**Background**

We are a small firm that builds mobility machines to order for research institutes and care campuses. Several customers have riders who can sit and work a hand control but cannot walk far. They ask for a seated self-balancing mobility robot on two driven wheels, for paved paths and the buildings between them. An attendant walks alongside with a radio stop.

**Goals**

- Carry one rider of 50 to 100 kg at 6 km/h.
- Run for 3 hours on the level, and climb and descend 10 degree ramps.
- Keep the rider level across an 8 degree side slope.
- Offer a seat no higher than 650 mm for getting on, with the robot standing safely without balancing.
- Obey a stop from rider or attendant, and stand at rest without balancing within 6 s.
- Keep balancing if one power source fails.
- Let one person push it by hand when it is dead.

**Constraints**

- Volume: two robots a year.
- Doorways: 800 mm clear.
- Vehicle lift: platform 1,600 mm long, rated at 300 kg with the rider aboard. The robot must fit in every posture.
- Supply: 48 V, drawing no more than 1,500 W on the steepest ramp.
- Loads: 1,000 N down on the seat, 1,000 N down on the footrest, 500 N back against the top of the backrest, 500 N down on the armrest, and 250 N when a rider pulls on the hand control's support.
- Environment: outdoors, 0 to 35 °C, dust and light rain.
- Cost: aim for 40,000 euros a robot in parts and workshop time, with any tooling spread over the first five robots.

## Design

**A machine that must balance and also kneel**

I allow 150 kg for the robot. With a 100 kg rider that makes 250 kg, so each drive wheel carries 250 × 9.81 / 2 = 1,230 N. A 10 degree ramp pulls back with 250 × 9.81 × sin 10° = 426 N.

The side slope and the low seat decide the layout. My tyres run 618 mm apart, so an 8 degree side slope puts one wheel 87 mm above the other. A seat that tilts over a fixed axle would level the rider, but it could not lower the machine for boarding or set it down after a stop. Vertical sliding legs could do both. With the 172 mm of stroke I want and a guide about as long, though, they would reach from the axle up to the seat pan in the crouch, with their slides in the road dirt.

I choose a swing arm for each wheel, 250 mm from pivot to axle, moving from 18 to 90 degrees below level. At the riding posture, 51 degrees, each leg can still reach down 55 mm and draw up 117 mm. Even if the legs share the correction equally, 2 × 55 mm over 618 mm levels 10 degrees.

Four 140 mm landing wheels catch the machine: two under the footboard and two on a central rear arm. With the legs fully drawn up they hang about 2 mm off the ground, or touch it once the loaded tyres sink, so the robot tips almost nothing before it rests, and the braked drive wheels keep their grip. On a 10 degree ramp at riding height, with a 100 kg rider, the uphill landing wheel clears the surface by about 20 mm. A lighter rider's seat stands further forward and leaves less, so the legs must then stand a little taller.

**Moving the rider, because the axle moves**

A swinging leg carries its axle backwards as it extends: 81 mm from crouch to riding posture. The weight has to follow. Excluding the legs and wheels, that weight is 215 kg. Shifting only the 18 kg battery would take 215 × 81 / 18 = 970 mm of travel. Shifting rider, seat and shells, 133 kg together, takes 131 mm. So the whole seat slides, with 285 mm of travel to cover light riders too.

When the robot kneels on the ramp, the slider needs 133 × 9.81 × sin 10° = 227 N. A 400 W servo of 1.3 N m on a 10 mm lead screw at 87 % gives 710 N. Two 20 mm profile rails carry four blocks. The rider sits ahead of the front blocks, so the rear pair is pulled upwards; plain rollers would lift off, and profile blocks do not. Fully forward, the front blocks stand 42 mm ahead of the chassis plates. Their 2.3 kN then bends the 8 mm deck with 97 N m, about 30 MPa averaged over its width. Near the corners of the plates it is more, so this spot is to be tested.

**Legs and wheels**

On the level, each arm needs at most 1,230 N × 0.238 m = 293 N m, in the crouch, before the leg's own weight takes off some 30 N m. When the robot rises facing up the 10 degree ramp, the arm starts 10 degrees flatter and the tyre's contact moves 31 mm uphill, which makes it 343 N m. A 750 W servo of 2.4 N m, a 2:1 belt and a 120:1 strain wave reducer at 66 % give 380 N m. Motors in line with the pivots would be simpler, but two bodies of 112 mm do not fit end to end in the 192 mm between the side plates. The belt moves them aside and leaves the reducer's hollow shaft free for the wheel's leads. The brake sits on the reducer's input, so it can still hold the rider if the belt breaks. It is lifted while riding, so how far the leg sinks before it closes must be worked out. The tyre stands about 170 mm outboard of the reducer's bearing, which therefore sees some 210 N m of tilt; I must confirm that against the chosen unit.

The arm is milled from 28 mm 7075 plate. The tyre's load acts 127 mm outside its middle, 156 N m. With the leg straight down this bends the arm, and the two 16 mm lands beside the motor bore see 37 MPa. Near the crouch it twists the arm instead, and the two 14 mm outer ribs alone would see about 55 MPa of shear. That leaves room for kerb shocks of several times the static load.

Each wheel needs 426 × 0.18 / 2 = 38 N m. A 1.8 N m motor through 25:1 at 94 % gives 42 N m continuously, and the drive allows 120 N m for balancing. At 3,000 rpm the robot would do 8.1 km/h. I keep that reserve above 6 km/h because a balancing machine must speed up to catch a forward lean. A pair of 7207 angular contact bearings sits almost under the tyre, so the wheel's overhang hardly loads them.

**Structure and skin for two a year**

The chassis is a box of two 12 mm aluminium side plates, deck, floor and end plates, cut by laser and then drilled. Twelve millimetres leaves 3 mm of metal on each side of the M6 threads in the plate edges. Steel would make the same box nearly three times as heavy. Housings, rims and hubs are turned. The seat pan, footboard and bulkhead are folded sheet.

The cost aim decides the skin. Moulded plastic would need metal tools that five robots cannot pay for, and glass-fibre laminate needs hours of hand work on every panel. I form 3.5 mm ABS over wooden tools and trim it on a router. Covers with bosses and ribs are printed in nylon powder. Formed panels vary, so I do not rely on their shape: twelve printed posts are pegged and screwed to the seat frame, and the shells are bonded to them in place. Motors, reducers, brakes, rails and most of the electronics are catalogue items for the same reason.

**Power, stopping and cables**

A 48 V, 30 Ah battery lies low between the plates. A 120 Wh reserve takes over through a diode if it fails. On a stop, the controller halts the robot, runs the seat forward and crouches, which I estimate at 2.2 s. A safety relay cuts the drives at 4 s whatever the controller does, and the wheel brakes close up to 1 s later. They are spring-applied and have latching hand releases for pushing.

Wheel leads run through the hollow pivots and a channel in each arm. One cable crosses to the seat in an energy chain. Balance does not depend on it; a break causes a stop.

**Building and reaching things again**

Each side plate is fitted with its reducer, motor and belt on the bench. The plates are then joined by the rear beam, floor and front plate. Battery, legs, deck, lower covers, carriage, seat frame and shells follow in that order, and the wheels go on last. The battery slides out forwards once the nose cover, the front bar and its own two screws are out. The main fuses are reached behind the leg wall, whose screws face the footwell. A hatch in the deck opens the rear bay when the seat is forward.

**Against the brief**

The change I ask for under the stop is not yet in the model that follows, and the model must not be released for riders without it.

- Rider of 50 to 100 kg: to be tested. I estimate that the slider and legs can balance riders down to 45 kg.
- 6 km/h: met, 8.1 km/h at rated motor speed.
- 10 degree ramp: to be tested. The slope alone takes 38 of 42 N m at each wheel, and rolling resistance of an assumed 1.5 % another 3 N m. That leaves almost nothing, so soft ground is a weak spot. If it proves too little, a 30:1 reducer must go in, for 51 N m and 6.8 km/h. Descending, friction helps the motors, and the battery's uncharged tenth takes back 710 W for 12 minutes.
- 1,500 W at 48 V: to be tested. The climb itself takes 426 N × 1.67 m/s = 710 W.
- 3 hours: to be tested. Charged to 90 %, 1,296 Wh lasts 3.2 h at an assumed 400 W.
- 8 degree side slope: met, 10 degrees. Unequal legs also stagger the wheels fore and aft, which the controller must correct.
- Seat height: met, 568 mm in the crouch. The footboard is then a 198 mm step. A rider who stands on its front edge, 51 mm ahead of the front wheels' axles, tips the robot with 50 N m, and its own weight holds it down with several hundred.
- Stop within 6 s: missed until the landing wheels are sprung. On the level the times should hold: 2.2 s expected or, if the relay has to act, 5 s until the wheel brakes close and 250 × 1.67 / 1,390 N = 0.3 s to halt, if the tyres grip. Down a ramp the freed robot first gains speed, so that time must be worked out. When the relay acts, the robot may tip onto its landing wheels from riding height, a drop of about 120 mm. These wheels therefore need sprung and damped mounts, preloaded so that the parked robot does not rock as the rider gets on, and the front pair needs more than the 12 mm it now has below the footboard's side flanges. Their travel must be worked out for this drop and the deeper ones facing up or down a ramp, and both the landing and the getting on tested with a belted dummy.
- One power source failing: reserve fitted, changeover to be tested.
- Pushing by hand: releases fitted, force to be tested.
- Doorway: met, 690 mm wide.
- Vehicle lift: met, 1,401 mm with the seat fully forward, and 250 kg at the allowed mass.
- Footrest: its end bolts see about 0.8 kN each with the load over the front wheels' brackets and 1.2 kN with it at the front edge, light for M8; the sheet is to be tested.
- Hand control's support: about 5 MPa over its full blade section; its screws in nylon are to be tested.
- Seat, backrest and armrest: to be tested.
- Dust, rain and 0 to 35 °C: to be tested. The drive wheels' hubs and the fuse holders are sealed, but the bays are not watertight, so the bare brake board must be coated before release.
- Cost: not costed; parts and workshop hours must be priced before ordering. Wooden forming tools, printed covers, flat laser-cut plates and catalogue drives serve it.

One weakness lies outside the targets. Without a rider the robot has almost no margin for lifting its rear wheels, so I would not promise that it can rise empty; that balance must be worked out from the weighed parts.

design.py (build123d, millimetres) builds the pieces and their assembly, and ends with product, the parts list, where each made piece names the folder of its shop programs. Part 1 of 5:

FILE: design.py
"""Seated self-balancing mobility robot on two leg-wheels. +x is the rear, -y the rider's left."""

import math
from collections import namedtuple
from functools import cache

from build123d import *


# ---------------------------------------------------------------- holes
UP, DOWN, AFT, FORE = (0, 0, 1), (0, 0, -1), (1, 0, 0), (-1, 0, 0)
PLUS_Y, MINUS_Y = (0, 1, 0), (0, -1, 0)
PITCH = {3: 0.5, 4: 0.7, 5: 0.8, 6: 1, 8: 1.25, 10: 1.5}
CORE = {3: 2.5, 4: 3.3, 5: 4.2, 6: 5, 8: 6.8, 10: 8.5}
CLEAR = {3: 3.4, 4: 4.5, 5: 5.5, 6: 6.6, 8: 9, 10: 11}
COUNTERBORE = {3: 6.5, 4: 8, 5: 10, 6: 11, 8: 14, 10: 18}
COUNTERSINK = 2.24
PRESS, SQUEEZE = 0.02, 0.5  # interference of a bearing ring, and of rubber in its hole
DOWEL_D, CLINCH_D = 6, 6.4
TAPPING_PILOT = {2.9: 2.3, 4.2: 3.3}
Drilling = namedtuple("Drilling", "at along d depth tap thread counter sunk sink reamed", defaults=(0, 0, 0, 0, 0, False))


def ring_of(count, circle, z, first=0):
    return [(circle / 2 * math.cos(a), circle / 2 * math.sin(a), z) for a in (math.radians(first + 360 * k / count) for k in range(count))]


def grid_of(xs, ys, z):
    return [(x, y, z) for x in xs for y in ys]


def both(*sizes):
    return [s * size for size in sizes for s in (-1, 1)]


def plain(points, d, depth, along=DOWN, reamed=False):
    return [Drilling(p, along, d, depth, reamed=reamed) for p in points]


def clear(points, m, depth, along=DOWN, sunk=0, sink=False):
    """Clearance holes for screws of size m, counterbored by sunk or countersunk."""
    return [Drilling(p, along, CLEAR[m], depth, counter=COUNTERBORE[m] * bool(sunk), sunk=sunk, sink=COUNTERSINK * m * sink) for p in points]


def tapped(points, m, thread, along=DOWN, blind=False):
    return [Drilling(p, along, CORE[m], thread + 3 * PITCH[m] * blind, m, thread) for p in points]


def mate(holes, z):
    """The places of those holes on the face at z of the next piece."""
    return [(*h.at[:2], z) for h in holes]


# ---------------------------------------------------------------- axes
TYRE_D = 360
AXLE_Z = TYRE_D / 2
PIVOT_X, PIVOT_Z = 225, 290
ARM_LENGTH = 250
ARM_DROOP = math.degrees(math.asin((PIVOT_Z - AXLE_Z) / ARM_LENGTH))
AXLE_X = PIVOT_X - ARM_LENGTH * math.cos(math.radians(ARM_DROOP))
ARM_RANGE = (-8, 64)
SLIDER_RANGE = (-280, 5)  # far enough forward to bring the weight over the axle in the crouch
WHEEL_TURN = 4
ARM_RATIO, WHEEL_RATIO, SCREW_LEAD = 120, 25, 10
SIDES = (-1, 1)

# ---------------------------------------------------------------- wheel drive: (diameter, distance from the robot's middle plane)
ARM_IN, ARM_OUT = 168, 196
DISC_BACK, DISC_FACE, DISC_D = 331, 345, 266
BEAD_D, BEAD_IN, BEAD_OUT = 254, 289, 329  # divided rim for a wired-on tyre with an inner tube: ISO 5775 seat 254, flanges 6 high
TYRE_WIDTH, TREAD_CUTS, TREAD_GROOVES = 68, 36, both(6)
SPOKES, SPOKE_WIDTH, WINDOW_INNER, WINDOW_OUTER, WINDOW_CORNER = 6, 30, 47, 100, 8
DISC_PROFILE = [(26, 335), (40, 335), (40, DISC_BACK), (BEAD_D, DISC_BACK), (BEAD_D, BEAD_OUT), (DISC_D, BEAD_OUT), (DISC_D, 343), (262, DISC_FACE), (86, DISC_FACE), (26, 341)]
DISC_RIM_HOLES = clear(ring_of(12, 224, DISC_FACE), 4, 14, sunk=5)
DISC_HUB_HOLES = clear(ring_of(SPOKES, 60, DISC_FACE, 30), 6, 14, sunk=8.5)
RIM_PROFILE = [(246, 284), (DISC_D, 284), (DISC_D, BEAD_IN), (BEAD_D - 0.05, BEAD_IN), (BEAD_D - 0.05, DISC_BACK), (208, DISC_BACK), (208, 319), (246, 319)]
RIM_HOLES = tapped(mate(DISC_RIM_HOLES, DISC_BACK), 4, 12) + plain([(0, BEAD_D / 2, 309)], 8.5, 8, MINUS_Y)
HUB_BEARING = (35, 72, 17)  # 7207, back to back
HUB_BEARINGS_AT, LOCKNUT_AT, SEAL_AT = (274, 291), 266, 311
HUB_THREAD, HUB_SEAT, SEAL_LAND = (35, 1.5, 262, 275), HUB_BEARING[0] + PRESS, 50
SPLINES, SPLINE_BORE, SPLINE_D, SPLINE_WIDTH, SPLINE_AT = 6, 21, 25, 5, (262, 296)  # ISO 14, 6 x 21 x 25: 54 MPa on the flanks at 125 N m
HUB_SHAFT_PROFILE = [(SPLINE_BORE, SPLINE_AT[0]), (35, SPLINE_AT[0]), (35, 275), (HUB_SEAT, 277), (HUB_SEAT, 308), (SEAL_LAND, 308), (SEAL_LAND, 321), (74, 321), (74, DISC_BACK), (39.95, DISC_BACK),
                     (39.95, 334.5), (26, 334.5), (26, SPLINE_AT[1]), (SPLINE_BORE, SPLINE_AT[1])]
HUB_SHAFT_HOLES = tapped(mate(DISC_HUB_HOLES, DISC_BACK), 6, 10)
HUB_NOSE = SEAL_AT - 0.8  # the housing ends short of the retainer, whose spigot thus clamps the bearings' outer rings
HUB_HOUSING_PROFILE = [(88, 204), (126, 204), (126, 214), (100, 214), (100, HUB_NOSE), (72, HUB_NOSE), (72, 274), (64, 274), (64, 256), (88, 256)]
RETAINER_PROFILE = [(62, 308), (71.95, 308), (71.95, SEAL_AT), (98, SEAL_AT), (98, 319), (65, 319), (65, SEAL_AT), (62, SEAL_AT)]
RETAINER_HOLES = clear(ring_of(6, 86, 319), 4, 8)
HUB_FLANGE_HOLES = clear(ring_of(8, 112, 214, 22.5), 6, 10)
HUB_NOSE_HOLES = tapped(mate(RETAINER_HOLES, HUB_NOSE), 4, 10, blind=True)
MOTOR_BORE, STATOR_D, WINDING_D, STACK_AT = 96, 85, 78, 163
LEAD_AT, MOTOR_LEAD_D = 159, 10  # the motor's lead leaves beside the winding head, short of the iron stack
ROTOR_BEARINGS_AT, ROTOR_SEAT, END_PLAY = (146, 183), 15 + PRESS / 2, 0.2
MOTOR_HOUSING_PROFILE = [(STATOR_D, 152), (126, 152), (126, ARM_IN), (MOTOR_BORE - 0.05, ARM_IN), (MOTOR_BORE - 0.05, 191.5), (24, 191.5), (24, 190), (28, 190), (28, 183.5), (79, 183.5), (79, 182), (STATOR_D, 182)]
WHEEL_BRAKE_D, MOTOR_CAP_D, SHIELD_RIM = 84, 96, 141  # the shield's rim centres the brake inside it and the cap outside
SHIELD_PROFILE = [(24, 143), (WHEEL_BRAKE_D, 143), (WHEEL_BRAKE_D, SHIELD_RIM), (89.95, SHIELD_RIM), (89.95, 143), (126, 143), (126, 152), (STATOR_D - 0.05, 152), (STATOR_D - 0.05, 153.5),
                  (28, 153.5), (28, 146 - END_PLAY), (24, 146 - END_PLAY)]
SHIELD_HOLES = clear(ring_of(4, 112, 143, 45), 6, 9, UP)
MOTOR_HOUSING_HOLES = clear(mate(SHIELD_HOLES, 152), 6, 16, UP) + plain([(-MOTOR_HOUSING_PROFILE[1][0] / 2, 0, LEAD_AT)], MOTOR_LEAD_D, 23, AFT)
WHEEL_BRAKE_HOLES = clear(ring_of(3, 76, 125, 90), 4, 18, UP)
WHEEL_ENCODER_HOLES = clear(ring_of(2, 32, 120, 90), 3, 5, UP)
ENCODER_PILOT = 22
RELEASE_AT, RELEASE_SHAFT, RELEASE_CAM, RELEASE_PADDLE = 133, (6, 34, 66), (44, 47), (52, 14, 5)  # the brake's hand release: its shaft's diameter and ends
RELEASE_LUG, RELEASE_NOTCH = (50, 7, 126, 140.5), (56, 0, 38, 14.5, 6)  # reach, half width and ends of its boss, and the cap's notch that this fills
MOTOR_CAP_PROFILE = [(0, 114), (MOTOR_CAP_D, 114), (MOTOR_CAP_D, 139), (126, 139), (126, 143), (90, 143), (90, 116), (0, 116)]
MOTOR_CAP_HOLES = clear(ring_of(4, 112, 139, 20), 4, 4, UP)
MOTOR_CAP_RELIEFS = plain(mate(SHIELD_HOLES, 139), COUNTERBORE[6], 4, UP)
LEAD_HOLE = 14
CAP_LEAD_HOLE = plain([(-MOTOR_CAP_D / 2, 0, 125)], LEAD_HOLE, 6, AFT)
SHIELD_TAPS = tapped(mate(WHEEL_BRAKE_HOLES, 143), 4, 10.5, UP) + tapped(mate(MOTOR_CAP_HOLES, 143), 4, 9, UP)
ROTOR_SHAFT_PROFILE = [(0, 117), (8, 117), (8, 126), (12, 126), (12, 144), (ROTOR_SEAT, 144), (ROTOR_SEAT, 153), (19, 153), (19, 155), (30, 155), (30, 162), (25, 162), (25, 181), (19, 181), (19, 183), (ROTOR_SEAT, 183), (ROTOR_SEAT, 191), (12, 191), (12, 213), (0, 213)]
ROTOR_KEY, ROTOR_KEY_R, ROTOR_KEYS_AT = (4, 4, 14), 6, (135, 203)
KEY_SUNK = 0.6  # share of a parallel key's height that lies in its shaft

# ---------------------------------------------------------------- swing arm and its drive
ARM_R, ARM_SPIGOT = 64, 40
CHANNEL_WIDTH, CHANNEL_FLOOR = 26, 173
ARM_POCKET = (76, 176, 19, 50, 9)  # from, to, inner side, outer side, corner radius
ARM_PIVOT_HOLES = clear(ring_of(12, 100, ARM_OUT)[1:], 8, ARM_OUT - ARM_IN, sunk=9)
ARM_COVER_T = 2
ARM_COVER_HOLES = clear(grid_of((68, 125, 177), both(56), ARM_OUT + ARM_COVER_T), 4, ARM_COVER_T)
ARM_LEAD_X, MOTOR_LEAD_SLOT = 126, (160, 0, 42, 12)  # where the leads of encoder and brake, and of the motor, enter the channel
ARM_HOLES = (tapped([(ARM_LENGTH + x, y, z) for x, y, z in mate(HUB_FLANGE_HOLES, ARM_OUT)], 6, 14, blind=True)
             + tapped([(ARM_LENGTH + x, y, z) for x, y, z in mate(SHIELD_HOLES, ARM_IN)], 6, 12, UP, blind=True)
             + tapped(mate(ARM_COVER_HOLES, ARM_OUT), 4, 9, blind=True))
SLEEVE_TOP, SLEEVE_NOTCH = ARM_OUT - 0.3, (14, 0, 28, 22, 5)  # the arm's cover keeps the sleeve in
SLEEVE_PROFILE = [(26, 28), (30, 28), (30, 160), (31.9, 160), (31.9, 172), (ARM_SPIGOT + 0.08, 172), (ARM_SPIGOT + 0.08, SLEEVE_TOP), (26, SLEEVE_TOP)]
SLEEVE_NOTCH_FLOOR = CHANNEL_FLOOR + 2
PLATE_IN, PLATE_T = 96, 12
PLATE_OUT = PLATE_IN + PLATE_T
REDUCER_D, REDUCER_PILOT, REDUCER_CIRCLE = 170, 140, 156  # size 40 strain wave unit
ARM_BRAKE_HOLES, ARM_BRAKE_PILOT = clear(ring_of(3, 86, 62, 60), 5, 30, UP), 66
BELT_PITCH, BELT_TEETH, BELT_WIDTH, BELT_AT, PULLEY_TEETH = 5, 110, 15, 45, (28, 56)  # HTD 5M
BELT_CENTRES = 168.5
MOTOR_X = PIVOT_X + BELT_CENTRES
MOTOR_PLATE, MOTOR_PLATE_T, MOTOR_PLATE_CORNER, MOTOR_FACE = 124, 8, 8, 68
MOTOR_PLATE_TONGUE, BRAKE_ROOM = 140, 112  # the tongue closes the back of the belt's guard
GUARD_RADII, GUARD_WALL, GUARD_IN, GUARD_EAR = (54, 32), 2, 30, (12, 4)
GUARD_SPOTS = [(x, s * y) for x, y in ((0, 42), (-100, 53)) for s in SIDES]
GUARD_HOLES = clear([(BELT_CENTRES + x, y, MOTOR_FACE - MOTOR_PLATE_T - GUARD_EAR[1]) for x, y in GUARD_SPOTS], 4, GUARD_EAR[1], UP)
ARM_MOTOR = (80, 70, 90, 19, 35, 112, 5)  # flange, pilot, hole circle, shaft, shaft length, body length, screw size
SLIDER_MOTOR = (60, 50, 70, 14, 30, 125, 4)
SPACER_SPOTS = grid_of(both(52), both(52), MOTOR_FACE)
SPACER_PROFILE = [(CLEAR[6], 0), (16, 0), (16, PLATE_IN - MOTOR_FACE), (CLEAR[6], PLATE_IN - MOTOR_FACE)]
WASHER = (6.4, 12, 1.6)
MOTOR_PLATE_HOLES = (tapped(SPACER_SPOTS, 6, MOTOR_PLATE_T) + tapped(ring_of(4, ARM_MOTOR[2], MOTOR_FACE, 45), 5, MOTOR_PLATE_T)
                     + tapped([(*p, MOTOR_FACE) for p in GUARD_SPOTS], 4, MOTOR_PLATE_T)
                     + tapped([(MOTOR_PLATE / 2, 0, MOTOR_FACE - MOTOR_PLATE_T / 2)], 4, 14, FORE, blind=True))
STOP_D, STOP_REACH, STOP_BEYOND, STOP_NECK = 28, 125, 2, (ARM_IN - 3, ARM_OUT - 3)
STOP_POST_PROFILE = [(0, PLATE_OUT), (36, PLATE_OUT), (36, STOP_NECK[0]), (16, STOP_NECK[0]), (16, STOP_NECK[1]), (0, STOP_NECK[1])]
STOP_POST_HOLES = tapped([(0, 0, PLATE_OUT)], 10, 22, UP, blind=True)


def stop_spot(swing, hand):
    """Where a buffer stands that the arm's flank meets at that swing."""
    a, off = math.radians(180 + ARM_DROOP + swing), hand * (ARM_R + STOP_D / 2)
    return PIVOT_X + STOP_REACH * math.cos(a) - off * math.sin(a), PIVOT_Z + STOP_REACH * math.sin(a) + off * math.cos(a)


STOP_SPOTS = [stop_spot(ARM_RANGE[0] - STOP_BEYOND, -1), stop_spot(ARM_RANGE[1] + STOP_BEYOND, 1)]

# ---------------------------------------------------------------- chassis: side plates are drawn in (x, height)
FLOOR_Z, FLOOR_T, DECK_Z, DECK_T, NOSE_X, BAY_X, TAIL_X = 62, 4, 380, 8, -205, -18, 480
DECK_TOP = DECK_Z + DECK_T
PLATE_OUTLINE = [(NOSE_X, FLOOR_Z, 0), (TAIL_X, FLOOR_Z, 0), (TAIL_X, DECK_Z, 0), (BAY_X, DECK_Z, 0), (BAY_X, 255, 40), (-55, 170, 30), (-150, 165, 50), (NOSE_X, 115, 20)]
PLATE_WINDOWS = [(-12, 125, 160, 56, 20), (55, 245, 84, 70, 20), (MOTOR_X, PIVOT_Z, 88, 84, 6)]  # x, height, length, height, corner
PLATE_LEAD_HOLE = (290, 118, 34)
FRONT_BAR, FRONT_BAR_Z = (30, 40), 92
REAR_BEAM = (30, 90)
FRONT_BAR_SPOTS = [(NOSE_X + FRONT_BAR[0] / 2, FRONT_BAR_Z + z) for z in both(10)]
REAR_BEAM_SPOTS = [(TAIL_X - REAR_BEAM[0] / 2, FLOOR_Z + REAR_BEAM[1] / 2 + z) for z in both(34)]
BATTERY_X, BATTERY_H, BATTERY_ROOM = (-165, 235), 114, 4  # slides out forward under the footboard once the nose cover and the front bar are off
BATTERY_SPOTS = [(-140, 110), (140, 110)]  # screwed against the left plate
BATTERY_STOP = (16, 24, 20)  # length, height, reach
BATTERY_STOP_SPOT = (BATTERY_X[1] + BATTERY_STOP[0] / 2, 110)
BATTERY_STOP_HOLES = tapped([(0, 0, 0)], 6, 12, UP, blind=True)
CONVERTER, CONVERTER_SPOT = (90, 44, 22), (100, 201)  # one inside each plate
CONVERTER_HOLES = clear(grid_of(both(40), (0,), 4), 4, 4)
DRIVE, DRIVE_SPOTS = (120, 60, 26), [(385, 185), (385, 120)]  # wheel drive inside, arm drive outside
DRIVE_HOLES = clear(grid_of(both(54), (0,), 4), 4, 4)
IMU, IMU_SPOT = (44, 30, 18), (100, 300)
IMU_HOLES = clear(grid_of(both(17), (0,), 4), 4, 4)
SKID_T, SKID_OUTLINE = 2, [(20, 92, 3), (20, 60, 3), (183, 45, 20), (262, 68, 3), (262, 92, 3)]
SKID_HOLES = clear(grid_of((45, 176), (68,), SKID_T), 4, SKID_T)
DECK_SCREWS_X, FLOOR_SCREWS_X, REAR_SCREWS_Z = (0, 110, 330, 460), (-160, -10, 130, 290, 420), (190, 270, 350)
FRONT_SCREWS_Z = (275, 315, 352)
PLATE_MID = PLATE_IN + PLATE_T / 2
REDUCER_HOLES = [(PIVOT_X + x, PIVOT_Z + y, z) for x, y, z in ring_of(12, REDUCER_CIRCLE, PLATE_T, 15)]
PLATE_HOLES = (clear(REDUCER_HOLES, 8, PLATE_T) + clear([(*p, PLATE_T) for p in FRONT_BAR_SPOTS + BATTERY_SPOTS + [BATTERY_STOP_SPOT]], 6, PLATE_T)
               + clear([(*p, PLATE_T) for p in REAR_BEAM_SPOTS], 8, PLATE_T) + clear([(*p, PLATE_T) for p in STOP_SPOTS], 10, PLATE_T)
               + tapped(mate(SKID_HOLES, PLATE_T), 4, PLATE_T)
               + tapped([(x + h.at[0], z, PLATE_T) for x, z in DRIVE_SPOTS for h in DRIVE_HOLES], 4, PLATE_T)
               + tapped([(CONVERTER_SPOT[0] + h.at[0], CONVERTER_SPOT[1], PLATE_T) for h in CONVERTER_HOLES], 4, PLATE_T)
               + tapped([(IMU_SPOT[0] + h.at[0], IMU_SPOT[1], PLATE_T) for h in IMU_HOLES], 4, PLATE_T))
PLATE_EDGE_HOLES = (tapped(grid_of(DECK_SCREWS_X, (DECK_Z,), PLATE_T / 2), 6, 14, MINUS_Y, blind=True)
                    + tapped(grid_of(FLOOR_SCREWS_X, (FLOOR_Z,), PLATE_T / 2), 5, 12, PLUS_Y, blind=True)
                    + tapped(grid_of((BAY_X,), FRONT_SCREWS_Z, PLATE_T / 2), 5, 14, AFT, blind=True)
                    + tapped(grid_of((TAIL_X,), REAR_SCREWS_Z, PLATE_T / 2), 5, 12, FORE, blind=True))
TENSION_SLOT = (12, 6.6)
NOSE_SCREWS_Y = both(55)
FRONT_BAR_HOLES = ([h for s in SIDES for h in tapped([(0, s * PLATE_IN, z - FRONT_BAR_Z) for _, z in FRONT_BAR_SPOTS], 6, 15, (0, -s, 0), blind=True)]
                   + tapped(grid_of((-FRONT_BAR[0] / 2,), NOSE_SCREWS_Y, 0), 5, 12, AFT, blind=True))
LANDING_D, LANDING_WIDTH, LANDING_Z = 140, 40, 104
LANDING_FRONT, LANDING_REAR = (-357, 187), (624, 110)  # x, and half the track
REAR_ARM_WIDTH, REAR_ARM_ROOT, REAR_ARM_END, REAR_AXLE_D = 60, 70, 30, 40
REAR_ARM_WINDOW = (72, 70, 26)  # middle, length, height
REAR_ARM_LENGTH = LANDING_REAR[0] - TAIL_X
REAR_ARM_HOLES = tapped([(0, y, z) for y in both(22) for z in both(16)], 8, 18, AFT, blind=True)
REAR_AXLE_SCREW = clear([(REAR_ARM_LENGTH + REAR_ARM_END, 0, 0)], 6, 11, FORE, sunk=3)
REAR_BEAM_Z = FLOOR_Z + REAR_BEAM[1] / 2
REAR_ARM_BOLTS = clear([(-REAR_BEAM[0] / 2, h.at[2], h.at[1] + LANDING_Z - REAR_BEAM_Z) for h in REAR_ARM_HOLES], 8, REAR_BEAM[0], AFT)
REAR_BEAM_HOLES = REAR_ARM_BOLTS + [h for s in SIDES for h in tapped([(0, s * PLATE_IN, z - REAR_BEAM_Z) for _, z in REAR_BEAM_SPOTS], 8, 20, (0, -s, 0), blind=True)]
HALF_WIDTH, SHOULDER = 18, 50
COLLAR_FOOT = HALF_WIDTH - SHOULDER - 0.5  # the axle clamps collar and inner rings before its shoulder seats
SMALL_HUB_PROFILE = [(26, 0), (88, 0), (88, 13), (96, 13), (96, HALF_WIDTH), (32 - PRESS, HALF_WIDTH), (32 - PRESS, 8), (26, 8)]
SMALL_HUB_HOLES = clear(ring_of(4, 64, HALF_WIDTH, 45), 5, HALF_WIDTH)
SMALL_HUB_VENTS = plain(ring_of(4, 64, HALF_WIDTH), 5, HALF_WIDTH)
INNER_SPACER_PROFILE = [(12.2, -8), (17, -8), (17, 8), (12.2, 8)]
COLLAR_PROFILE = [(12.2, COLLAR_FOOT), (26, COLLAR_FOOT), (26, -26), (17, -26), (17, -HALF_WIDTH), (12.2, -HALF_WIDTH)]
REAR_AXLE_HALF = LANDING_REAR[1] + COLLAR_FOOT
REAR_AXLE_PROFILE = [(0, -REAR_AXLE_HALF), (REAR_AXLE_D - 0.05, -REAR_AXLE_HALF), (REAR_AXLE_D - 0.05, REAR_AXLE_HALF), (0, REAR_AXLE_HALF)]
REAR_AXLE_HOLES = [h for s in SIDES for h in tapped([(0, 0, s * REAR_AXLE_HALF)], 10, 20, (0, 0, -s), blind=True)] + tapped([(REAR_AXLE_D / 2, 0, 0)], 6, 14, FORE, blind=True)

# Power parts: place, length, width, height. Three stand behind the front plate, at (y, height), and two across the floor, at (x, y)
FUSE, CONTACTOR, BUS_BLOCK = (-50, 245, 70, 26, 30), (47, 226, 66, 44, 62), (-36, 290, 100, 40, 36)
SAFETY_RELAY, RESISTOR = (315, 0, 124, 99, 23), (405, 0, 150, 60, 36)
FOOT_HOLES = {unit: clear(grid_of(both(unit[2] / 2 - 5), (0,), 4), 4, 4) for unit in (FUSE, CONTACTOR, BUS_BLOCK, SAFETY_RELAY, RESISTOR)}
FLOOR_EDGE_HOLES = clear(grid_of(FLOOR_SCREWS_X, both(PLATE_MID), 0), 5, FLOOR_T, UP)
FLOOR_TAPS = tapped([(u[0], u[1] + h.at[0], FLOOR_T) for u in (SAFETY_RELAY, RESISTOR) for h in FOOT_HOLES[u]], 4, FLOOR_T)
# The front plate is drawn in (y, height). The lids of the fuses stand out through it, so that these are changed from the front
FRONT_PLATE_T, FRONT_PLATE_Z, FUSE_LID_H = 4, (182, 264, 378), 12
FUSE_LIDS = {unit: (unit[2] - 32, unit[3] - 6) for unit in (FUSE, BUS_BLOCK)}
FRONT_LEADS = [(-56, 208), (-12, 208), (55, 280)]
RESERVE, RESERVE_Z = (184, 60, 50), 346
RESERVE_HOLES = clear(grid_of(both(87), both(20), 4), 4, 4)
FRONT_PLATE_HOLES = clear(grid_of(both(PLATE_MID), FRONT_SCREWS_Z, 0), 5, FRONT_PLATE_T, UP)
FRONT_PLATE_TAPS = tapped([(u[0] + h.at[0], u[1], FRONT_PLATE_T) for u in (FUSE, CONTACTOR, BUS_BLOCK) for h in FOOT_HOLES[u]]
                          + [(h.at[0], RESERVE_Z + h.at[1], FRONT_PLATE_T) for h in RESERVE_HOLES], 4, FRONT_PLATE_T)
# the rear plate is drawn in (y, height)
REAR_PLATE_T, REAR_PLATE_Z = 5, (160, 378)
BOARD, BOARD_CORNER, BOARD_Z, STANDOFF = (116, 136, 1.6), 2, 307, 8
BOARD_PLUGS = {"right arm brake": (-41, 60), "right wheel brake": (-25, 60), "slider brake": (-9, 60), "coil": (7, 60), "left wheel brake": (25, 60), "left arm brake": (41, 60),
               "computer": (-27, 8), "safety relay": (23, 8), "seat": (-38, -42), "bus": (-12, -42), "computer feed": (9, -42), "key": (38, -42),
               "main supply": (-38, -60), "reserve supply": (-16, -60), "battery": (14, -60), "reserve": (36, -60)}
BOARD_HOLES = plain(grid_of(both(53), both(63), BOARD[2]), 3.2, BOARD[2])
SLIDER_DRIVE_Z = 205
REAR_PLATE_HOLES = clear(grid_of(both(PLATE_MID), REAR_SCREWS_Z, REAR_PLATE_T), 5, REAR_PLATE_T)
TENSION_HOLES = clear(grid_of(both(MOTOR_FACE - MOTOR_PLATE_T / 2), (PIVOT_Z,), REAR_PLATE_T), 4, REAR_PLATE_T)
REAR_PLATE_TAPS = (tapped([(x, BOARD_Z + y, z) for x, y, z in mate(BOARD_HOLES, REAR_PLATE_T)], 3, REAR_PLATE_T)
                   + tapped([(h.at[0], SLIDER_DRIVE_Z, REAR_PLATE_T) for h in DRIVE_HOLES], 4, REAR_PLATE_T))
REAR_PLATE_WINDOWS = [(y, z, 26, h, 10) for y in both(79) for z, h in ((205, 70), (335, 50))]

# ---------------------------------------------------------------- seat slider
RAIL, RAIL_X, RAIL_Y, RAIL_PITCH = (580, 20, 17.5), 190, 135, 60  # 20 mm profile rail
RAIL_HOLES = clear(grid_of([RAIL_PITCH * (k - 4.5) for k in range(10)], (0,), RAIL[2]), 5, RAIL[2], sunk=8.5)
RAIL_Z = DECK_TOP - 1  # both seats are milled in one set-up, and each rail lies against the inner shoulder of its own
RAIL_SEATS = [(RAIL_X, y, RAIL[0] + 14, RAIL[1] + 2, 6.5) for y in both(RAIL_Y + 1)]
BLOCK, BLOCKS_X = (77.5, 44, 30), (220, 430)
RISER = (50, 44, 40)
RISER_HOLES = clear(grid_of(both(18), both(16), RISER[2]), 5, RISER[2])
CARRIAGE_Z, CARRIAGE_T, CARRIAGE_X, CARRIAGE_TAIL = RAIL_Z + BLOCK[2] + RISER[2], 10, (190, 460), 170
CARRIAGE_TOP = CARRIAGE_Z + CARRIAGE_T
FRAME_IN, FRAME_T = 208, 6
TENONS, TENON_PLAY = [(190, 234), (384, 428)], 0.2  # the carriage's tenons carry the side frames, and the screws only draw them up
SHIM, SUPPORT_H, SUPPORTS_X = (25, 60, 6), 25, (299, -64.5)
SUPPORT_ROWS, SUPPORT_SCREWS_Y = ((0,), both(6.5)), both(23)  # BF12 and BK12
SUPPORT_DOWEL, BLOCK_DOWEL = 20, 60  # each support stands between two dowels; the left blocks and their risers lie against two each
SUPPORT_DOWEL_HOLES = plain(grid_of(SUPPORTS_X, both((SHIM[1] + DOWEL_D) / 2 + 0.02), DECK_T), DOWEL_D, DECK_T, reamed=True)
BLOCK_DOWEL_HOLES = plain(grid_of([x + u for x in BLOCKS_X for u in both(9)], (-RAIL_Y - (BLOCK[1] + DOWEL_D) / 2,), CARRIAGE_T), DOWEL_D, CARRIAGE_T, reamed=True)
SCREW_Z = DECK_TOP + SHIM[2] + SUPPORT_H
NUT_X, NUT_LENGTH, NUT_D, BUFFER_T = 233, 46, 28, 5
NUT_HOLES = clear(ring_of(4, 38, 0, 45), 5, 10, UP)
NUT_BRACKET = (60, 22, 30)  # width, depth under the screw, length
NUT_BRACKET_TAPS = tapped(mate(NUT_HOLES, 0), 5, 12, UP, blind=True) + tapped(grid_of(both(20), (CARRIAGE_Z - SCREW_Z,), NUT_BRACKET[2] / 2), 6, 13, MINUS_Y, blind=True)
SLIDER_BELT_TEETH, SLIDER_BELT_WIDTH, SLIDER_BELT_X, SLIDER_PULLEY_TEETH = 48, 9, -99, 20  # HTD 5M, 1:1; the motor lies beside the screw
SLIDER_MOTOR_X, SLIDER_MOTOR_Y, MOTOR_BRACKET = -78, (SLIDER_PULLEY_TEETH - SLIDER_BELT_TEETH) * BELT_PITCH / 2, (80, 64, 12)
MOTOR_BRACKET_HOLES = tapped(ring_of(4, SLIDER_MOTOR[2], MOTOR_BRACKET[2], 45), 4, MOTOR_BRACKET[2]) + tapped(grid_of(both(34), (DECK_TOP - SCREW_Z,), MOTOR_BRACKET[2] / 2), 6, 14, PLUS_Y, blind=True)
BRACKET_SLOT = (9.6, CLEAR[6])  # tensions the belt
HOOD_X, HOOD_R = (-111, SLIDER_MOTOR_X), 23
HOOD_HOLES = clear(grid_of((-100,), (SLIDER_MOTOR_Y - HOOD_R - 7, HOOD_R + 7), DECK_TOP + GUARD_EAR[1]), 4, GUARD_EAR[1])
SENSOR, SENSORS_X, SENSOR_Y = (28, 14, 8), (-34, 275), 25  # each sees the nut's bracket 3 mm before the buffer
SENSOR_HOLES = clear(grid_of(both(9), (0,), SENSOR[2]), 3, SENSOR[2], sunk=3.5)
CLIP_BORE, CLIP_WIDTH, CLIP_REACH, CLIP_T = 8, 10, 11, 1
CHAIN, CHAIN_Y, CHAIN_BEND_X = (30, 20, 12), 80, 45  # the seat cable's energy chain: length of an end bracket, width, height
CHAIN_ENDS = [(50, DECK_TOP), (195, CARRIAGE_TOP)]
CHAIN_HOLES = clear(grid_of((15,), both(5.5), 2), 3, 2)
DECK_CLIP_X, CARRIAGE_CLIP_X = 105, 360
DECK_CHAIN_TAPS, CARRIAGE_CHAIN_TAPS = (tapped([(x + h.at[0], CHAIN_Y + h.at[1], t) for h in CHAIN_HOLES], 3, t) + tapped([(clip, CHAIN_Y + CLIP_REACH, t)], 4, t)
                                        for (x, _), clip, t in zip(CHAIN_ENDS, (DECK_CLIP_X, CARRIAGE_CLIP_X), (DECK_T, CARRIAGE_T)))
CARRIAGE_SCREWS_X = (245, 272, 330, 372)
CARRIAGE_BLOCK_HOLES = clear([(x + h.at[0], y + h.at[1], CARRIAGE_T) for x in BLOCKS_X for y in both(RAIL_Y) for h in RISER_HOLES], 5, CARRIAGE_T)
CARRIAGE_NUT_HOLES = clear(grid_of((NUT_X + 10 + NUT_BRACKET[2] / 2,), both(20), CARRIAGE_T), 6, CARRIAGE_T)
CARRIAGE_EDGE_HOLES = [h for s in SIDES for h in tapped(grid_of(CARRIAGE_SCREWS_X, (s * FRAME_IN,), CARRIAGE_T / 2), 5, 16, (0, -s, 0), blind=True)]
CARRIAGE_WINDOWS = [(348, 0, 116, 136, 25), (325, -140, 130, 64, 20), (325, 140, 130, 64, 20)]

# ---------------------------------------------------------------- lower covers and deck
COVER_HALF, COVER_FRONT, COVER_WALL, SEAM = 212, 292, 3, 1.5
COVER_SEAM = 80  # the lower cover is in three parts
COVER_ROWS = [(69, 479, 521), (140, 501, 547), (232, 513, 561), (DECK_Z, 519, 565)]  # height, x of the crease, x of the tail
CORNER_BOSSES, CENTRE_BOSSES = [(330, 200), (490, 200), (538, 112)], [(548, -55), (548, 55)]
COVER_STAY = (312, 78, 14)  # bears on the side plate when the cover is pushed in
PORT_WELL, PORT_WELL_DEPTH = (372, 205, 76, 40, 8), 5  # in the right cover
PORTS = {"Charge socket": (356, 24, 30), "Key switch": (391, 16, 20)}  # x, thread, bezel
PORT_TAIL, PORT_NUT_T = 28, 4
PANEL_T, PANEL_OUTLINE = 2, [(80, DECK_TOP, 2), (80, 235, 10), (171, 166, 5), (COVER_FRONT - SEAM, 164, 2), (COVER_FRONT - SEAM, DECK_TOP, 2)]
PANEL_LAP_HOLES = plain(grid_of((284,), (196, 274, 353), PANEL_T), 3.2, PANEL_T)
PANEL_TOP_HOLES = clear(grid_of((100, 200), (DECK_Z + DECK_T / 2 - 0.5,), PANEL_T), 3, PANEL_T)
NOSE_HALF, NOSE_ARC = 185, [(-234, 58), (-208, 146), (-132, 186)]
DECK_HALF = COVER_HALF - PANEL_T
DECK_OUTLINE = [(-112, 152), (-30, 152), (BAY_X, 165), (60, 165), (78, DECK_HALF), (516, DECK_HALF)]
DECK_TAIL = 563
HEAD_Y, HEAD = 166, (36, 14, 14)  # read head of the arm encoder
DECK_PLATE_HOLES = clear(grid_of(DECK_SCREWS_X, both(PLATE_MID), DECK_T), 6, DECK_T)
DECK_BRACKET_HOLES = clear([(SLIDER_MOTOR_X - MOTOR_BRACKET[2] / 2, SLIDER_MOTOR_Y + h.at[0], 0) for h in MOTOR_BRACKET_HOLES[4:]], 6, DECK_T, UP)
HATCH, HATCH_LAP, HATCH_T = (430, 0, 190, 150, 25), 8, 1.5  # over the rear bay; it lies free with the seat forward
HATCH_HOLES = clear(grid_of([HATCH[0] + x for x in both(HATCH[2] / 2)], both(HATCH[3] / 2), HATCH_T), 4, HATCH_T)
COMPUTER, COMPUTER_X = (190, 150, 52), 85  # hangs across under the deck
COMPUTER_HOLES = clear(grid_of(both(88), both(50), 4), 5, 4)
DECK_HEAD_HOLES = clear(grid_of([PIVOT_X + x for x in both(12)], both(HEAD_Y), DECK_T), 3, DECK_T)
DECK_COVER_HOLES = clear([(x, s * y, DECK_T) for s in SIDES for x, y in CORNER_BOSSES] + [(*p, DECK_T) for p in CENTRE_BOSSES], 4, DECK_T)
RAIL_TAPS = tapped([(RAIL_X + h.at[0], y, RAIL_Z - DECK_Z) for y in both(RAIL_Y) for h in RAIL_HOLES], 5, RAIL_Z - DECK_Z)
DECK_TAPS = (RAIL_TAPS + DECK_CHAIN_TAPS + tapped(mate(HOOD_HOLES + HATCH_HOLES, DECK_T), 4, DECK_T)
             + tapped([(x + u, y, DECK_T) for x, rows in zip(SUPPORTS_X, SUPPORT_ROWS) for u in rows for y in SUPPORT_SCREWS_Y], 6, DECK_T)
             + tapped([(x, SENSOR_Y + h.at[0], DECK_T) for x in SENSORS_X for h in SENSOR_HOLES], 3, DECK_T)
             + tapped([(COMPUTER_X + h.at[1], h.at[0], DECK_T) for h in COMPUTER_HOLES], 5, DECK_T))
DECK_EDGE_TAPS = [h for s in SIDES for h in tapped([(p.at[0], s * DECK_HALF, p.at[1] - DECK_Z) for p in PANEL_TOP_HOLES], 3, 8, (0, -s, 0), blind=True)]
DECK_WINDOWS = [(80, 0, 140, 70, 25), (225, -66, 110, 44, 15), (215, 66, 110, 44, 15), HATCH]

# ---------------------------------------------------------------- upper shells
# Each row is one upright line of the skin's control net, (x, half width, height), from the front edge round to the tail:
# inner end of the lower ledge, lower corner, three points of the wall, upper corner, inner end of the upper ledge.
SKIN_LEFT = [
    [(-205, 172, 384), (-251, 195, 389), (-222, 195, 520), (-187, 195, 630), (-160, 195, 712), (-88, 195, 778), (-45, 172, 797)],
    [(-195, 187, 385), (-246, 250, 391), (-212, 248, 520), (-180, 250, 630), (-152, 250, 710), (-85, 249, 771), (-38, 187, 798)],
    [(-170, 194, 387), (-211, 291, 398), (-187, 285, 520), (-157, 277, 632), (-124, 274, 710), (-64, 285, 770), (-25, 194, 802)],
    [(-105, 195, 391), (-116, 326, 402), (-104, 319, 520), (-84, 304, 635), (-60, 304, 716), (-27, 304, 787), (8, 195, 811)],
    [(-10, 195, 395), (-16, 342, 403), (-7, 341, 522), (9, 325, 640), (30, 319, 730), (55, 299, 808), (60, 195, 823)],
    [(120, 195, 399), (125, 345, 408), (129, 343, 525), (139, 331, 644), (157, 317, 739), (173, 287, 820), (165, 195, 835)],
    [(230, 195, 402), (229, 343, 411), (231, 337, 528), (235, 325, 646), (238, 306, 745), (236, 280, 825), (245, 195, 840)],
]
SKIN_RIGHT = [  # no armrest: the edge falls along the line of the left side's armrest seam
    [*SKIN_LEFT[0][:2], (-233, 195, 470), (-219, 195, 535), (-204, 195, 585), (-187, 195, 635), (-145, 172, 648)],
    [*SKIN_LEFT[1][:2], (-225, 249, 470), (-209, 248, 535), (-194, 249, 585), (-178, 250, 630), (-135, 187, 648)],
    [*SKIN_LEFT[2][:2], (-196, 287, 475), (-184, 284, 535), (-170, 280, 585), (-156, 277, 634), (-115, 194, 653)],
    [*SKIN_LEFT[3][:2], (-108, 322, 480), (-101, 317, 540), (-92, 310, 595), (-82, 304, 648), (-65, 195, 671)],
    [*SKIN_LEFT[4][:2], (-9, 342, 490), (-2, 337, 565), (8, 328, 630), (20, 322, 685), (22, 195, 706)],
    [*SKIN_LEFT[5][:2], (128, 344, 515), (135, 334, 615), (138, 324, 690), (140, 310, 758), (130, 195, 775)],
    [*SKIN_LEFT[6][:3], (230, 325, 646), (220, 306, 745), (205, 283, 830), (200, 195, 843)],
]
SKIN_REAR = [
    [(340, 195, 405), (338, 336, 415), (342, 327, 531), (349, 311, 648), (358, 293, 751), (363, 268, 835), (355, 190, 848)],
    [(440, 195, 408), (460, 316, 419), (464, 306, 534), (468, 289, 650), (468, 270, 755), (467, 251, 842), (445, 180, 856)],
    [(500, 170, 410), (548, 247, 422), (546, 240, 536), (545, 233, 652), (556, 220, 757), (553, 218, 847), (510, 150, 860)],
    [(540, 115, 411), (602, 166, 423), (594, 159, 538), (599, 156, 654), (627, 124, 758), (619, 125, 851), (558, 92, 864)],
    [(555, 55, 412), (622, 79, 424), (617, 78, 539), (631, 71, 655), (654, 59, 759), (650, 60, 853), (582, 42, 866)],
    [(558, 0, 412), (628, 0, 424), (623, 0, 540), (641, 0, 655), (664, 0, 760), (660, 0, 854), (588, 0, 867)],
]
SKIN_PATCH = {"left": (0, 39), "rear": (30, 67), "right": (58, 97), "cowl": (0, 57)}
WALL, ROLL, RIM_Y, BOND = 3.5, 14, 215, 0.2
REAR_SEAM = [(461, 385), (466, 540), (478, 679), (538, 875)]
ARMREST_SEAM = [(-215, 630), (-98, 648), (34, 698), (156, 780), (222, 855)]
TOP_OPENING = [(150, 214, 0), (522, 214, 130), (641, 75, 190)]
BOTTOM_OPENING, BOTTOM_LEDGE = [(400, 310, 0), (525, 262, 200), (606, 105, 330)], 435
COWL_FOOT, COWL_ROLL, RIDGE_ROLL, SPINE_X, SPINE_Z, SPINE_SLOPE = 828, 14, 34, 354, 964, 0.37


def spine(x):
    return SPINE_Z - SPINE_SLOPE * (x - SPINE_X)


# Each row runs from beyond the cowl's edge over its flank to the spine's edge and the middle.
COWL_NET = [
    [(150, 250, 590), (240, 145, 680), (307, 56, 750), (311, 0, 750)],
    [(172, 250, 810), (258, 145, 902), (324, 56, spine(324)), (328, 0, spine(328))],
    [(330, 250, 816), (370, 145, 892), (410, 55, spine(410)), (410, 0, spine(410))],
    [(470, 250, 829), (490, 145, 877), (500, 53, spine(500)), (500, 0, spine(500))],
    [(570, 235, 829), (580, 135, 857), (590, 48, spine(590)), (590, 0, spine(590))],
    [(670, 200, 800), (670, 120, 822), (670, 40, spine(670)), (670, 0, spine(670))],
]
STRIP, STRIP_X = (292, 54, 3), 494  # dark panel on the spine
STRIP_SCREWS, STRIP_SWITCHES = (-100, 15), (-65, -35)
STRIP_VENTS, STRIP_VENT = (-23, -15, -7), (4, 30, 1.5)
COWL_FEET_X, COWL_FEET_Y, COWL_FEET_LIP = (235, 425), (200, 212), 10  # they stand on the side frames
COWL_FRAME, COWL_FRAME_AT = (220, 66, 3), -18
POCKET, CAP = (41, 23), (38, 21, 3)
SIDE_POCKETS = [(68, 648), (346, 645), (300, 448), (-6, 452)]
REAR_POCKETS = [(160, 641), (162, 448)]
POST_HEAD, POST_STEM, POST_FOOT, POST_FLOOR = (56, 36, 8), 20, (40, 14), 6
POST_PEG = (13, 5, 3)  # offset, diameter and length of the peg that clocks a post
PORT, PORT_D, PORT_POCKET = (-52, 452), 16, (-25, 452, 79, POCKET[1])  # the port shares the lower front screw's pocket
SLOT, SLOT_Z = (232, 31), 764
LENS, LENS_X = (264, 519, 32, 176, 10), (-300, -120)  # half width and height of its middle, width, height, corner
LENS_LAP, LENS_T, TAIL_LENS_LAP = 4, 2.5, 7
LAMP, LAMP_BOSS = (12, 16), (17, 8, 18)  # diameter and length; its socket's diameter, floor and mouth below the skin
POD, POD_D, POD_Z, POD_FLOOR = (-30, 256), 56, (664, 700, 708), 6  # the stop button's collar on the right ledge: foot, floor, and a rim that leaves the pressed head free
POD_PANEL, POD_SCREWS = (POD[0], 715, 76, 150, 12), [(POD[0] + x, 660) for x in both(14)]
TURRET, TURRET_D, TURRET_Z, TURRET_CAP = (-44, -262), 74, (735, 801), (78, 17)
ARMREST_SCREWS = [(-36, 750), (-36, 689)]
ARMREST_BOSSES = {"nose": [(-120, 680), (-72, 690)], "panel": [(15, 785), (72, 782), (125, 798)]}
ARMREST_BOSS, ARMREST_RIB = 18, 5
FAIRING_FACE, FAIRING_EDGE = 248, 10
FAIRING_OUTLINE = [(-247, 386, 0), (-276, 180, 38), (-150, 182, 110), (-86, 234, 14), (-108, 256, 14), (-66, 322, 200), (4, 386, 0)]
FAIRING_BOSSES = [(-215, 345), (-230, 265), (-85, 350), (-130, 262)]
COVE_R, COVE_LIP = 20, 2  # the fairing's face blends into the shell's underside
COVE_PLAN = [(-238, -246, 0), (-216, -272, 40), (-80, -272, 80), (-28, -246, 0)]
CONTROL_Y, CONTROL_EDGE = (-FRAME_IN, -160), 8
CONTROL_FOOT, CONTROL_TAPER = 16, (780, 812)  # beside the rider's thigh the arm is a flat blade
CONTROL_OUTLINE = [(-198, 926, 12), (-168, 840, 150), (-100, 755, 60), (-24, 673, 12), (11, 703, 12), (-88, 825, 150), (-133, 927, 12)]
CONTROL_SCREWS, CONTROL_LEAD, CONTROL_LEAD_D = [(-20, 695), (-55, 731), (-88, 762)], (-62, 762), 10
STICK_AT, STICK_RISE, STICK_LENGTH = (-105.6, -184, 865), 24, 56
GRIP, GRIP_AT, GRIP_DIP, GRIP_SEAM = (76, 52), (-43, -184, 874), 8, (1, 0.5)
GRIP_CURVE = [(-0.5, 0), (-0.5, 0.45), (-0.05, 0.85), (0.5, 0.25), (0.5, 0)]  # control points, as shares of its length and diameter
GRIP_WALL = 2
RADIO, RADIO_AT, RADIO_SWITCH, RADIO_LAMP = (44, 62, 24), (411, 728), (-8, 17), (12, 17)
AERIAL = [(0, 0, 0), (52, -14, 150), (165, -26, 320)]

# ---------------------------------------------------------------- seat frame: the side frames are drawn in (x, height)
BULKHEAD_X = 470
FRAME_LOWER = [(BULKHEAD_X, 826, 5), (BULKHEAD_X, 412, 5), (10, 393, 10), (-70, 322, 200), (-113, 256, 14), (-94, 234, 10), (-152, 186, 100), (-272, 184, 35), (-245, 400, 100), (-183, 630, 30)]
FRAME_UPPER = {-1: [(-158, 700, 100), (-92, 776, 100), (20, 813, 300), (150, 826, 300)],
               1: [(-75, 662, 300), (25, 704, 300), (130, 772, 300), (205, 826, 30)]}
FRAME_WINDOWS = [(380, 540, 90, 100, 20), (330, 745, 170, 110, 25)]
FRAME_CLIPS = [(220, 686), (425, 686)]
Pan = namedtuple("Pan", "length width t flanges")  # flanges: their heights at -x, +x, -y, +y
FOOT_X, FOOT_Z = (-408, -130), 230
FOOTBOARD = Pan(FOOT_X[1] - FOOT_X[0], 2 * FRAME_IN, 5, (48, 32, 48, 48))
SEAT_X, SEAT_Z = (-100, 310), 540
SEAT_PAN = Pan(SEAT_X[1] - SEAT_X[0], 2 * FRAME_IN, 3, (30, 30, 36, 36))
LEG_WALL_FOOT, LEG_WALL_LEAN = (-148, 234), 7  # its screws face the footwell: it comes off to reach the fuses
LEG_WALL = Pan(300, 2 * FRAME_IN, 2, (0, 0, 30, 30))
BULKHEAD_Z = (425, 820)
BULKHEAD = Pan(BULKHEAD_Z[1] - BULKHEAD_Z[0], 2 * FRAME_IN, 3, (0, 0, 36, 36))
BULKHEAD_NOTCH = (65, 220, 15)
FLANGE_SCREWS = {FOOTBOARD: ((24, 52, 80, 108), 31, 8), SEAT_PAN: ((-170, -55, 55, 170), 24, 5), LEG_WALL: ((-120, -15, 90), 19, 5), BULKHEAD: ((-130, 15, 165), 24, 5)}  # places, depth, size
BEND_RADIUS = 1.5  # in sheet thicknesses
BACK_T, BACK_Z, BACK_BEND = 3, (605, 785, 920), 6  # foot, top of the side tabs, top

BACK_EDGE = [(20, BACK_Z[2]), (170, 808), (170, BACK_Z[1])]  # along a wing, behind the pad's edge
BACK_LINE = [(150, FRAME_IN - BACK_T / 2), (192, FRAME_IN - BACK_T / 2), (303.5, 58)]
BACK_SCREWS = [(164, 625), (164, 710), (164, 770)]
PAD_T, PAD_Z, PAD_WING, PAD_BEND = 25, (610, 815, 925), 160, 30
CUSHION = (420, 400, 60)
ANCHOR_SPOT, ANCHOR, ANCHOR_EYE = (115, 562), (60, 38, 3), 14  # the lap belt's bolt; its plate's width, height and thickness, and the eye's height in it
WEBBING, WEBBING_BEND, BUCKLE = (50, 1.5), 22, (56, 70, 16)
FORK, FORK_HEAD = (90, 20), 22  # length and thickness of a front wheel's bracket, radius round its axle
FORK_X, FORK_Y, FORK_TOP = -335, LANDING_FRONT[1] + COLLAR_FOOT - FORK[1] / 2, FOOT_Z - FOOTBOARD.t
FORK_SCREWS = (-30, 0, 30)
FORK_HOLES = tapped([(LANDING_FRONT[0], LANDING_Z, FORK[1])], 10, FORK[1]) + tapped([(FORK_X + x, FORK_TOP, FORK[1] / 2) for x in FORK_SCREWS], 5, 14, MINUS_Y, blind=True)
SEAT_BOX, SEAT_BOX_Z = (150, 50, 24), 570
SEAT_BOX_HOLES = clear(grid_of(both(69), (0,), 4), 5, 4)
BEAM_T, BEAM_SCREWS_Z = 12, (765, 800)
STOP_BUTTON_HOLE, STOP_BUTTON_TAIL, SWITCH_TAIL, SWITCH_TAGS = 22.5, 48, 19, both(2.25)


# ================================================================ helpers
def drill(holes):
    cutters = []
    for h in holes:
        mouth = Plane(h.at, z_dir=h.along)
        cutters.append(Solid.make_cylinder(h.d / 2, h.depth, mouth))
        if h.tap:
            cutters.append(Solid.make_cylinder(h.tap / 2, h.thread, mouth))
        if h.sunk:
            cutters.append(Solid.make_cylinder(h.counter / 2, h.sunk, mouth))
        if h.sink:
            cutters.append(Solid.make_cone(h.sink / 2, h.d / 4, (h.sink - h.d / 2) / 2, mouth))
    add(cutters, mode=Mode.SUBTRACT)


def broken(profile, edge=0.5):
    """A lathe profile as (radius, z), its square outside corners chamfered."""
    points, out = [Vector(d / 2, z) for d, z in profile], []
    for a, b, c in zip([points[-1], *points], points, [*points[1:], points[0]]):
        size = min(edge, (b - a).length / 3, (c - b).length / 3)
        if edge and b.X and (b - a).normalized().cross((c - b).normalized()).Z > 0.9:
            out += [b + (a - b).normalized() * size, b + (c - b).normalized() * size]
        else:
            out.append(b)
    return [(p.X, p.Y) for p in out]


def turn(profile, edge=0.5, mode=Mode.ADD):
    revolve(Face(Wire.make_polygon([(r, 0, z) for r, z in broken(profile, edge)])), Axis.Z, mode=mode)


def tube(bore, d, z0, z1):
    return [(bore, z0), (d, z0), (d, z1), (bore, z1)]


def turned(profile, holes=(), edge=0.5):
    with BuildPart() as part:
        turn(profile, edge)
        if holes:
            drill(holes)
    return part.part


def rounded(corners):
    """The edges of a closed outline through (x, y, corner radius)."""
    points, arcs = [Vector(x, y) for x, y, _ in corners], []
    for a, b, c, (_, _, r) in zip([points[-1], *points], points, [*points[1:], points[0]], corners):
        u, v = (a - b).normalized(), (c - b).normalized()
        half = math.acos(u.dot(v)) / 2
        arcs.append((b + u * (r / math.tan(half)), b + (u + v).normalized() * (r / math.sin(half) - r), b + v * (r / math.tan(half))))
    edges = []
    for arc, following in zip(arcs, [*arcs[1:], arcs[0]]):
        if arc[0] != arc[2]:
            edges.append(Edge.make_three_point_arc(*arc))
        edges.append(Edge.make_line(arc[2], following[0]))
    return edges


def outline(corners, z=0):
    face = Face(Wire(rounded(corners)))
    return Pos(0, 0, z) * (face if face.normal_at().Z > 0 else -face)


def window(x, y, length, width, r, z=0):
    return outline([(x + i * length / 2, y + j * width / 2, r) for i, j in ((-1, -1), (1, -1), (1, 1), (-1, 1))], z)


def block(x0, x1, y0, y1, z0, z1, mode=Mode.ADD):
    add(Solid.make_box(x1 - x0, y1 - y0, z1 - z0, Plane((x0, y0, z0))), mode=mode)


def rod(at, along, d, length, mode=Mode.ADD):
    add(Solid.make_cylinder(d / 2, length, Plane(at, z_dir=along)), mode=mode)


def arcs(points):
    """A flowing line of arcs through the points, each tangent to the one before."""
    edges = [Edge.make_three_point_arc(*points[:3])]
    for p in points[3:]:
        edges.append(Edge.make_tangent_arc(edges[-1] @ 1, edges[-1] % 1, p))
    return edges


def closed(edges, *corners):
    way = [edges[-1] @ 1, *corners, edges[0] @ 0]
    face = Face(Wire([*edges, *(Edge.make_line(a, b) for a, b in zip(way, way[1:]))]))
    return face if face.normal_at().Z > 0 else -face


def across(face, y0, y1):
    """The prism of a side view, drawn in (x, height), between y0 and y1."""
    return Solid.extrude(Plane.XZ.offset(-y0) * face, (0, y1 - y0, 0))


def lengthwise(face, x0, x1):
    """The prism of an end view, drawn in (y, height), between x0 and x1."""
    return Solid.extrude(Plane.YZ.offset(x0) * face, (x1 - x0, 0, 0))


def upright(face, z0, z1):
    return Solid.extrude(Pos(0, 0, z0) * face, (0, 0, z1 - z0))


def oval(x, y, length, width):
    a, r = (length - width) / 2, width / 2
    ends = [Edge.make_three_point_arc((x + s * a, y - s * r), (x + s * (a + r), y), (x + s * a, y + s * r)) for s in SIDES]
    return closed([ends[0], Edge.make_line(ends[0] @ 1, ends[1] @ 0), ends[1]])


def largest(shape):
    return max(shape.solids(), key=lambda s: s.volume)


# ================================================================ skin
def smooth(points, times=2):
    """Subdivides a control polygon toward its cubic B-spline."""
    for _ in range(times):
        inner = [q for a, b, c in zip(points, points[1:], points[2:]) for q in ((a + b) / 2, (a + b * 6 + c) / 8)]
        points = [points[0], *inner, (points[-2] + points[-1]) / 2, points[-1]]
    return points


def rolled(points, corners, size):
    """Adds a point at each side of those corners, which tightens them to a rolled edge."""
    out = []
    for k, p in enumerate(points):
        out += [p + (points[k - 1] - p).normalized() * size, p, p + (points[k + 1] - p).normalized() * size] if k in corners else [p]
    return out


@cache
def skin_points(patch):
    """Points of a panel's skin, line by line; their cross product across and along the lines points outward."""
    if patch == "cowl":
        rows = [[Vector(x, -y, z) for x, y, z in row] + [Vector(*p) for p in row[-2::-1]] for row in COWL_NET]
        net = [rolled(list(row), (2, 4), COWL_ROLL) for row in zip(*(rolled(list(line), (1,), RIDGE_ROLL) for line in zip(*rows)))]
    else:
        rows = [[Vector(x, -y, z) for x, y, z in row] for row in SKIN_LEFT + SKIN_REAR[:-1]] + [[Vector(*p) for p in row] for row in SKIN_RIGHT + SKIN_REAR][::-1]
        net = [rolled(row, (1, 5), ROLL) for row in rows]
    return list(zip(*(smooth(list(level), 3 if patch == "cowl" else 2) for level in zip(*(smooth(line) for line in net)))))


@cache
def skin_lines(patch, depth):
    """The same points, depth below the skin."""
    grid, lines = skin_points(patch), []
    for i in range(*SKIN_PATCH[patch]):
        before, line, after = grid[max(i - 1, 0)], grid[i], grid[min(i + 1, len(grid) - 1)]
        ways = [(line[min(k + 1, len(line) - 1)] - p).normalized() + (p - line[k - 1]).normalized() if 0 < k < len(line) - 1 else line[max(k, 1)] - line[max(k, 1) - 1] for k, p in enumerate(line)]
        lines.append([p - (b - a).cross(way).normalized() * depth for a, p, b, way in zip(before, line, after, ways)])
    return lines


@cache
def skin(patch, depth=0):
    return Shell.make_loft([Wire([Edge.make_spline(line, parameters=list(range(len(line))))]) for line in skin_lines(patch, depth)]).face()


@cache
def layer(patch, depth, outer=0):
    """The solid between two depths below the skin."""
    faces = [skin(patch, outer), skin(patch, depth)]
    rims = [Face.make_surface_from_curves(a, b) for a, b in zip(faces[0].edges(), faces[1].edges())]
    return Solid(Shell(faces + rims)).fix()


def under_skin(solid, patch, depth, inside):
    """What is left of a solid toward that point when the skin, depth below its outside, cuts it off."""
    return min(solid.split(skin(patch, depth), keep=Keep.ALL), key=lambda s: (s.center() - inside).length)


def patch_of(side):
    return "left" if side < 0 else "right"


def pierce(patch, a, b, depth=0):
    ray = {"left": Axis((a, -500, b), PLUS_Y), "right": Axis((a, 500, b), MINUS_Y), "rear": Axis((800, a, b), FORE)}[patch]
    return skin(patch, depth).find_intersection_points(ray)[0][0]


@cache
def on_skin(patch, a, b):
    """The plane that touches the skin at (x, height) of a side or (y, height) of the rear, its x axis level."""
    point = pierce(patch, a, b)
    normal = -skin(patch).normal_at(point)
    return Plane(point, x_dir=Vector(UP).cross(normal), z_dir=normal)


def rear_seam(shift):
    return arcs([(x + shift, z) for x, z in REAR_SEAM])


def armrest_seam(shift):
    return arcs([(x - shift / 2, z + shift) for x, z in ARMREST_SEAM])


def opening(corners, inset=0):
    """A plan outline round the tail, given for one half."""
    half = [(x - inset * (x > 600), y - inset, r) for x, y, r in corners]
    return outline([(x, -y, r) for x, y, r in half] + half[::-1])


def rear_pocket(y, z):
    """The outline of a screw pocket in the rear shell, as seen from behind."""
    return oval(y, z, round(POCKET[0] * on_skin("rear", y, z).z_dir.X) + 4, POCKET[1])


def lens_window(side, grow=0):
    """The opening of a front lens, as seen from the front."""
    y, z, width, height, r = LENS
    return window(side * y, z, width + 2 * grow, height + 2 * grow, r + grow)


def side_trim(side):
    face = closed(rear_seam(-SEAM / 2), (-300, 875), (-300, 380), (REAR_SEAM[0][0], 380))
    face -= closed(armrest_seam(-SEAM / 2), (222, 900), (-320, 900), (-320, 630)) if side < 0 else window(*POD_PANEL)
    return face.cut(*(oval(*p, *POCKET) for p in SIDE_POCKETS[:3]), oval(*PORT_POCKET)).face()


def rear_trim():
    return closed(rear_seam(SEAM / 2), (700, REAR_SEAM[-1][1]), (700, REAR_SEAM[0][1]))


def side_shell(side):
    with BuildPart() as part:
        add(layer(patch_of(side), WALL))
        add(across(side_trim(side), side * RIM_Y, side * 400), mode=Mode.INTERSECT)
        add(lengthwise(lens_window(side), *LENS_X), mode=Mode.SUBTRACT)
    return part.part


def make_left_shell():
    return side_shell(-1)


def make_right_shell():
    return side_shell(1)


def make_rear_shell():
    with BuildPart() as part:
        add(layer("rear", WALL))
        add(across(rear_trim(), -400, 400), mode=Mode.INTERSECT)
        add(upright(opening(TOP_OPENING), 830, 900), mode=Mode.SUBTRACT)
        add(upright(opening(BOTTOM_OPENING), 380, BOTTOM_LEDGE), mode=Mode.SUBTRACT)
        add([lengthwise(rear_pocket(s * y, z), 560, 700) for y, z in REAR_POCKETS for s in SIDES], mode=Mode.SUBTRACT)
        add(lengthwise(oval(0, SLOT_Z, *SLOT), 580, 700), mode=Mode.SUBTRACT)
    return part.part


def strip_plane(depth):
    """The plane of the cowl's spine under the middle of the dark panel, depth below the skin."""
    return Plane((STRIP_X, 0, spine(STRIP_X)), x_dir=(1, 0, -SPINE_SLOPE), z_dir=(SPINE_SLOPE, 0, 1)).offset(-depth)
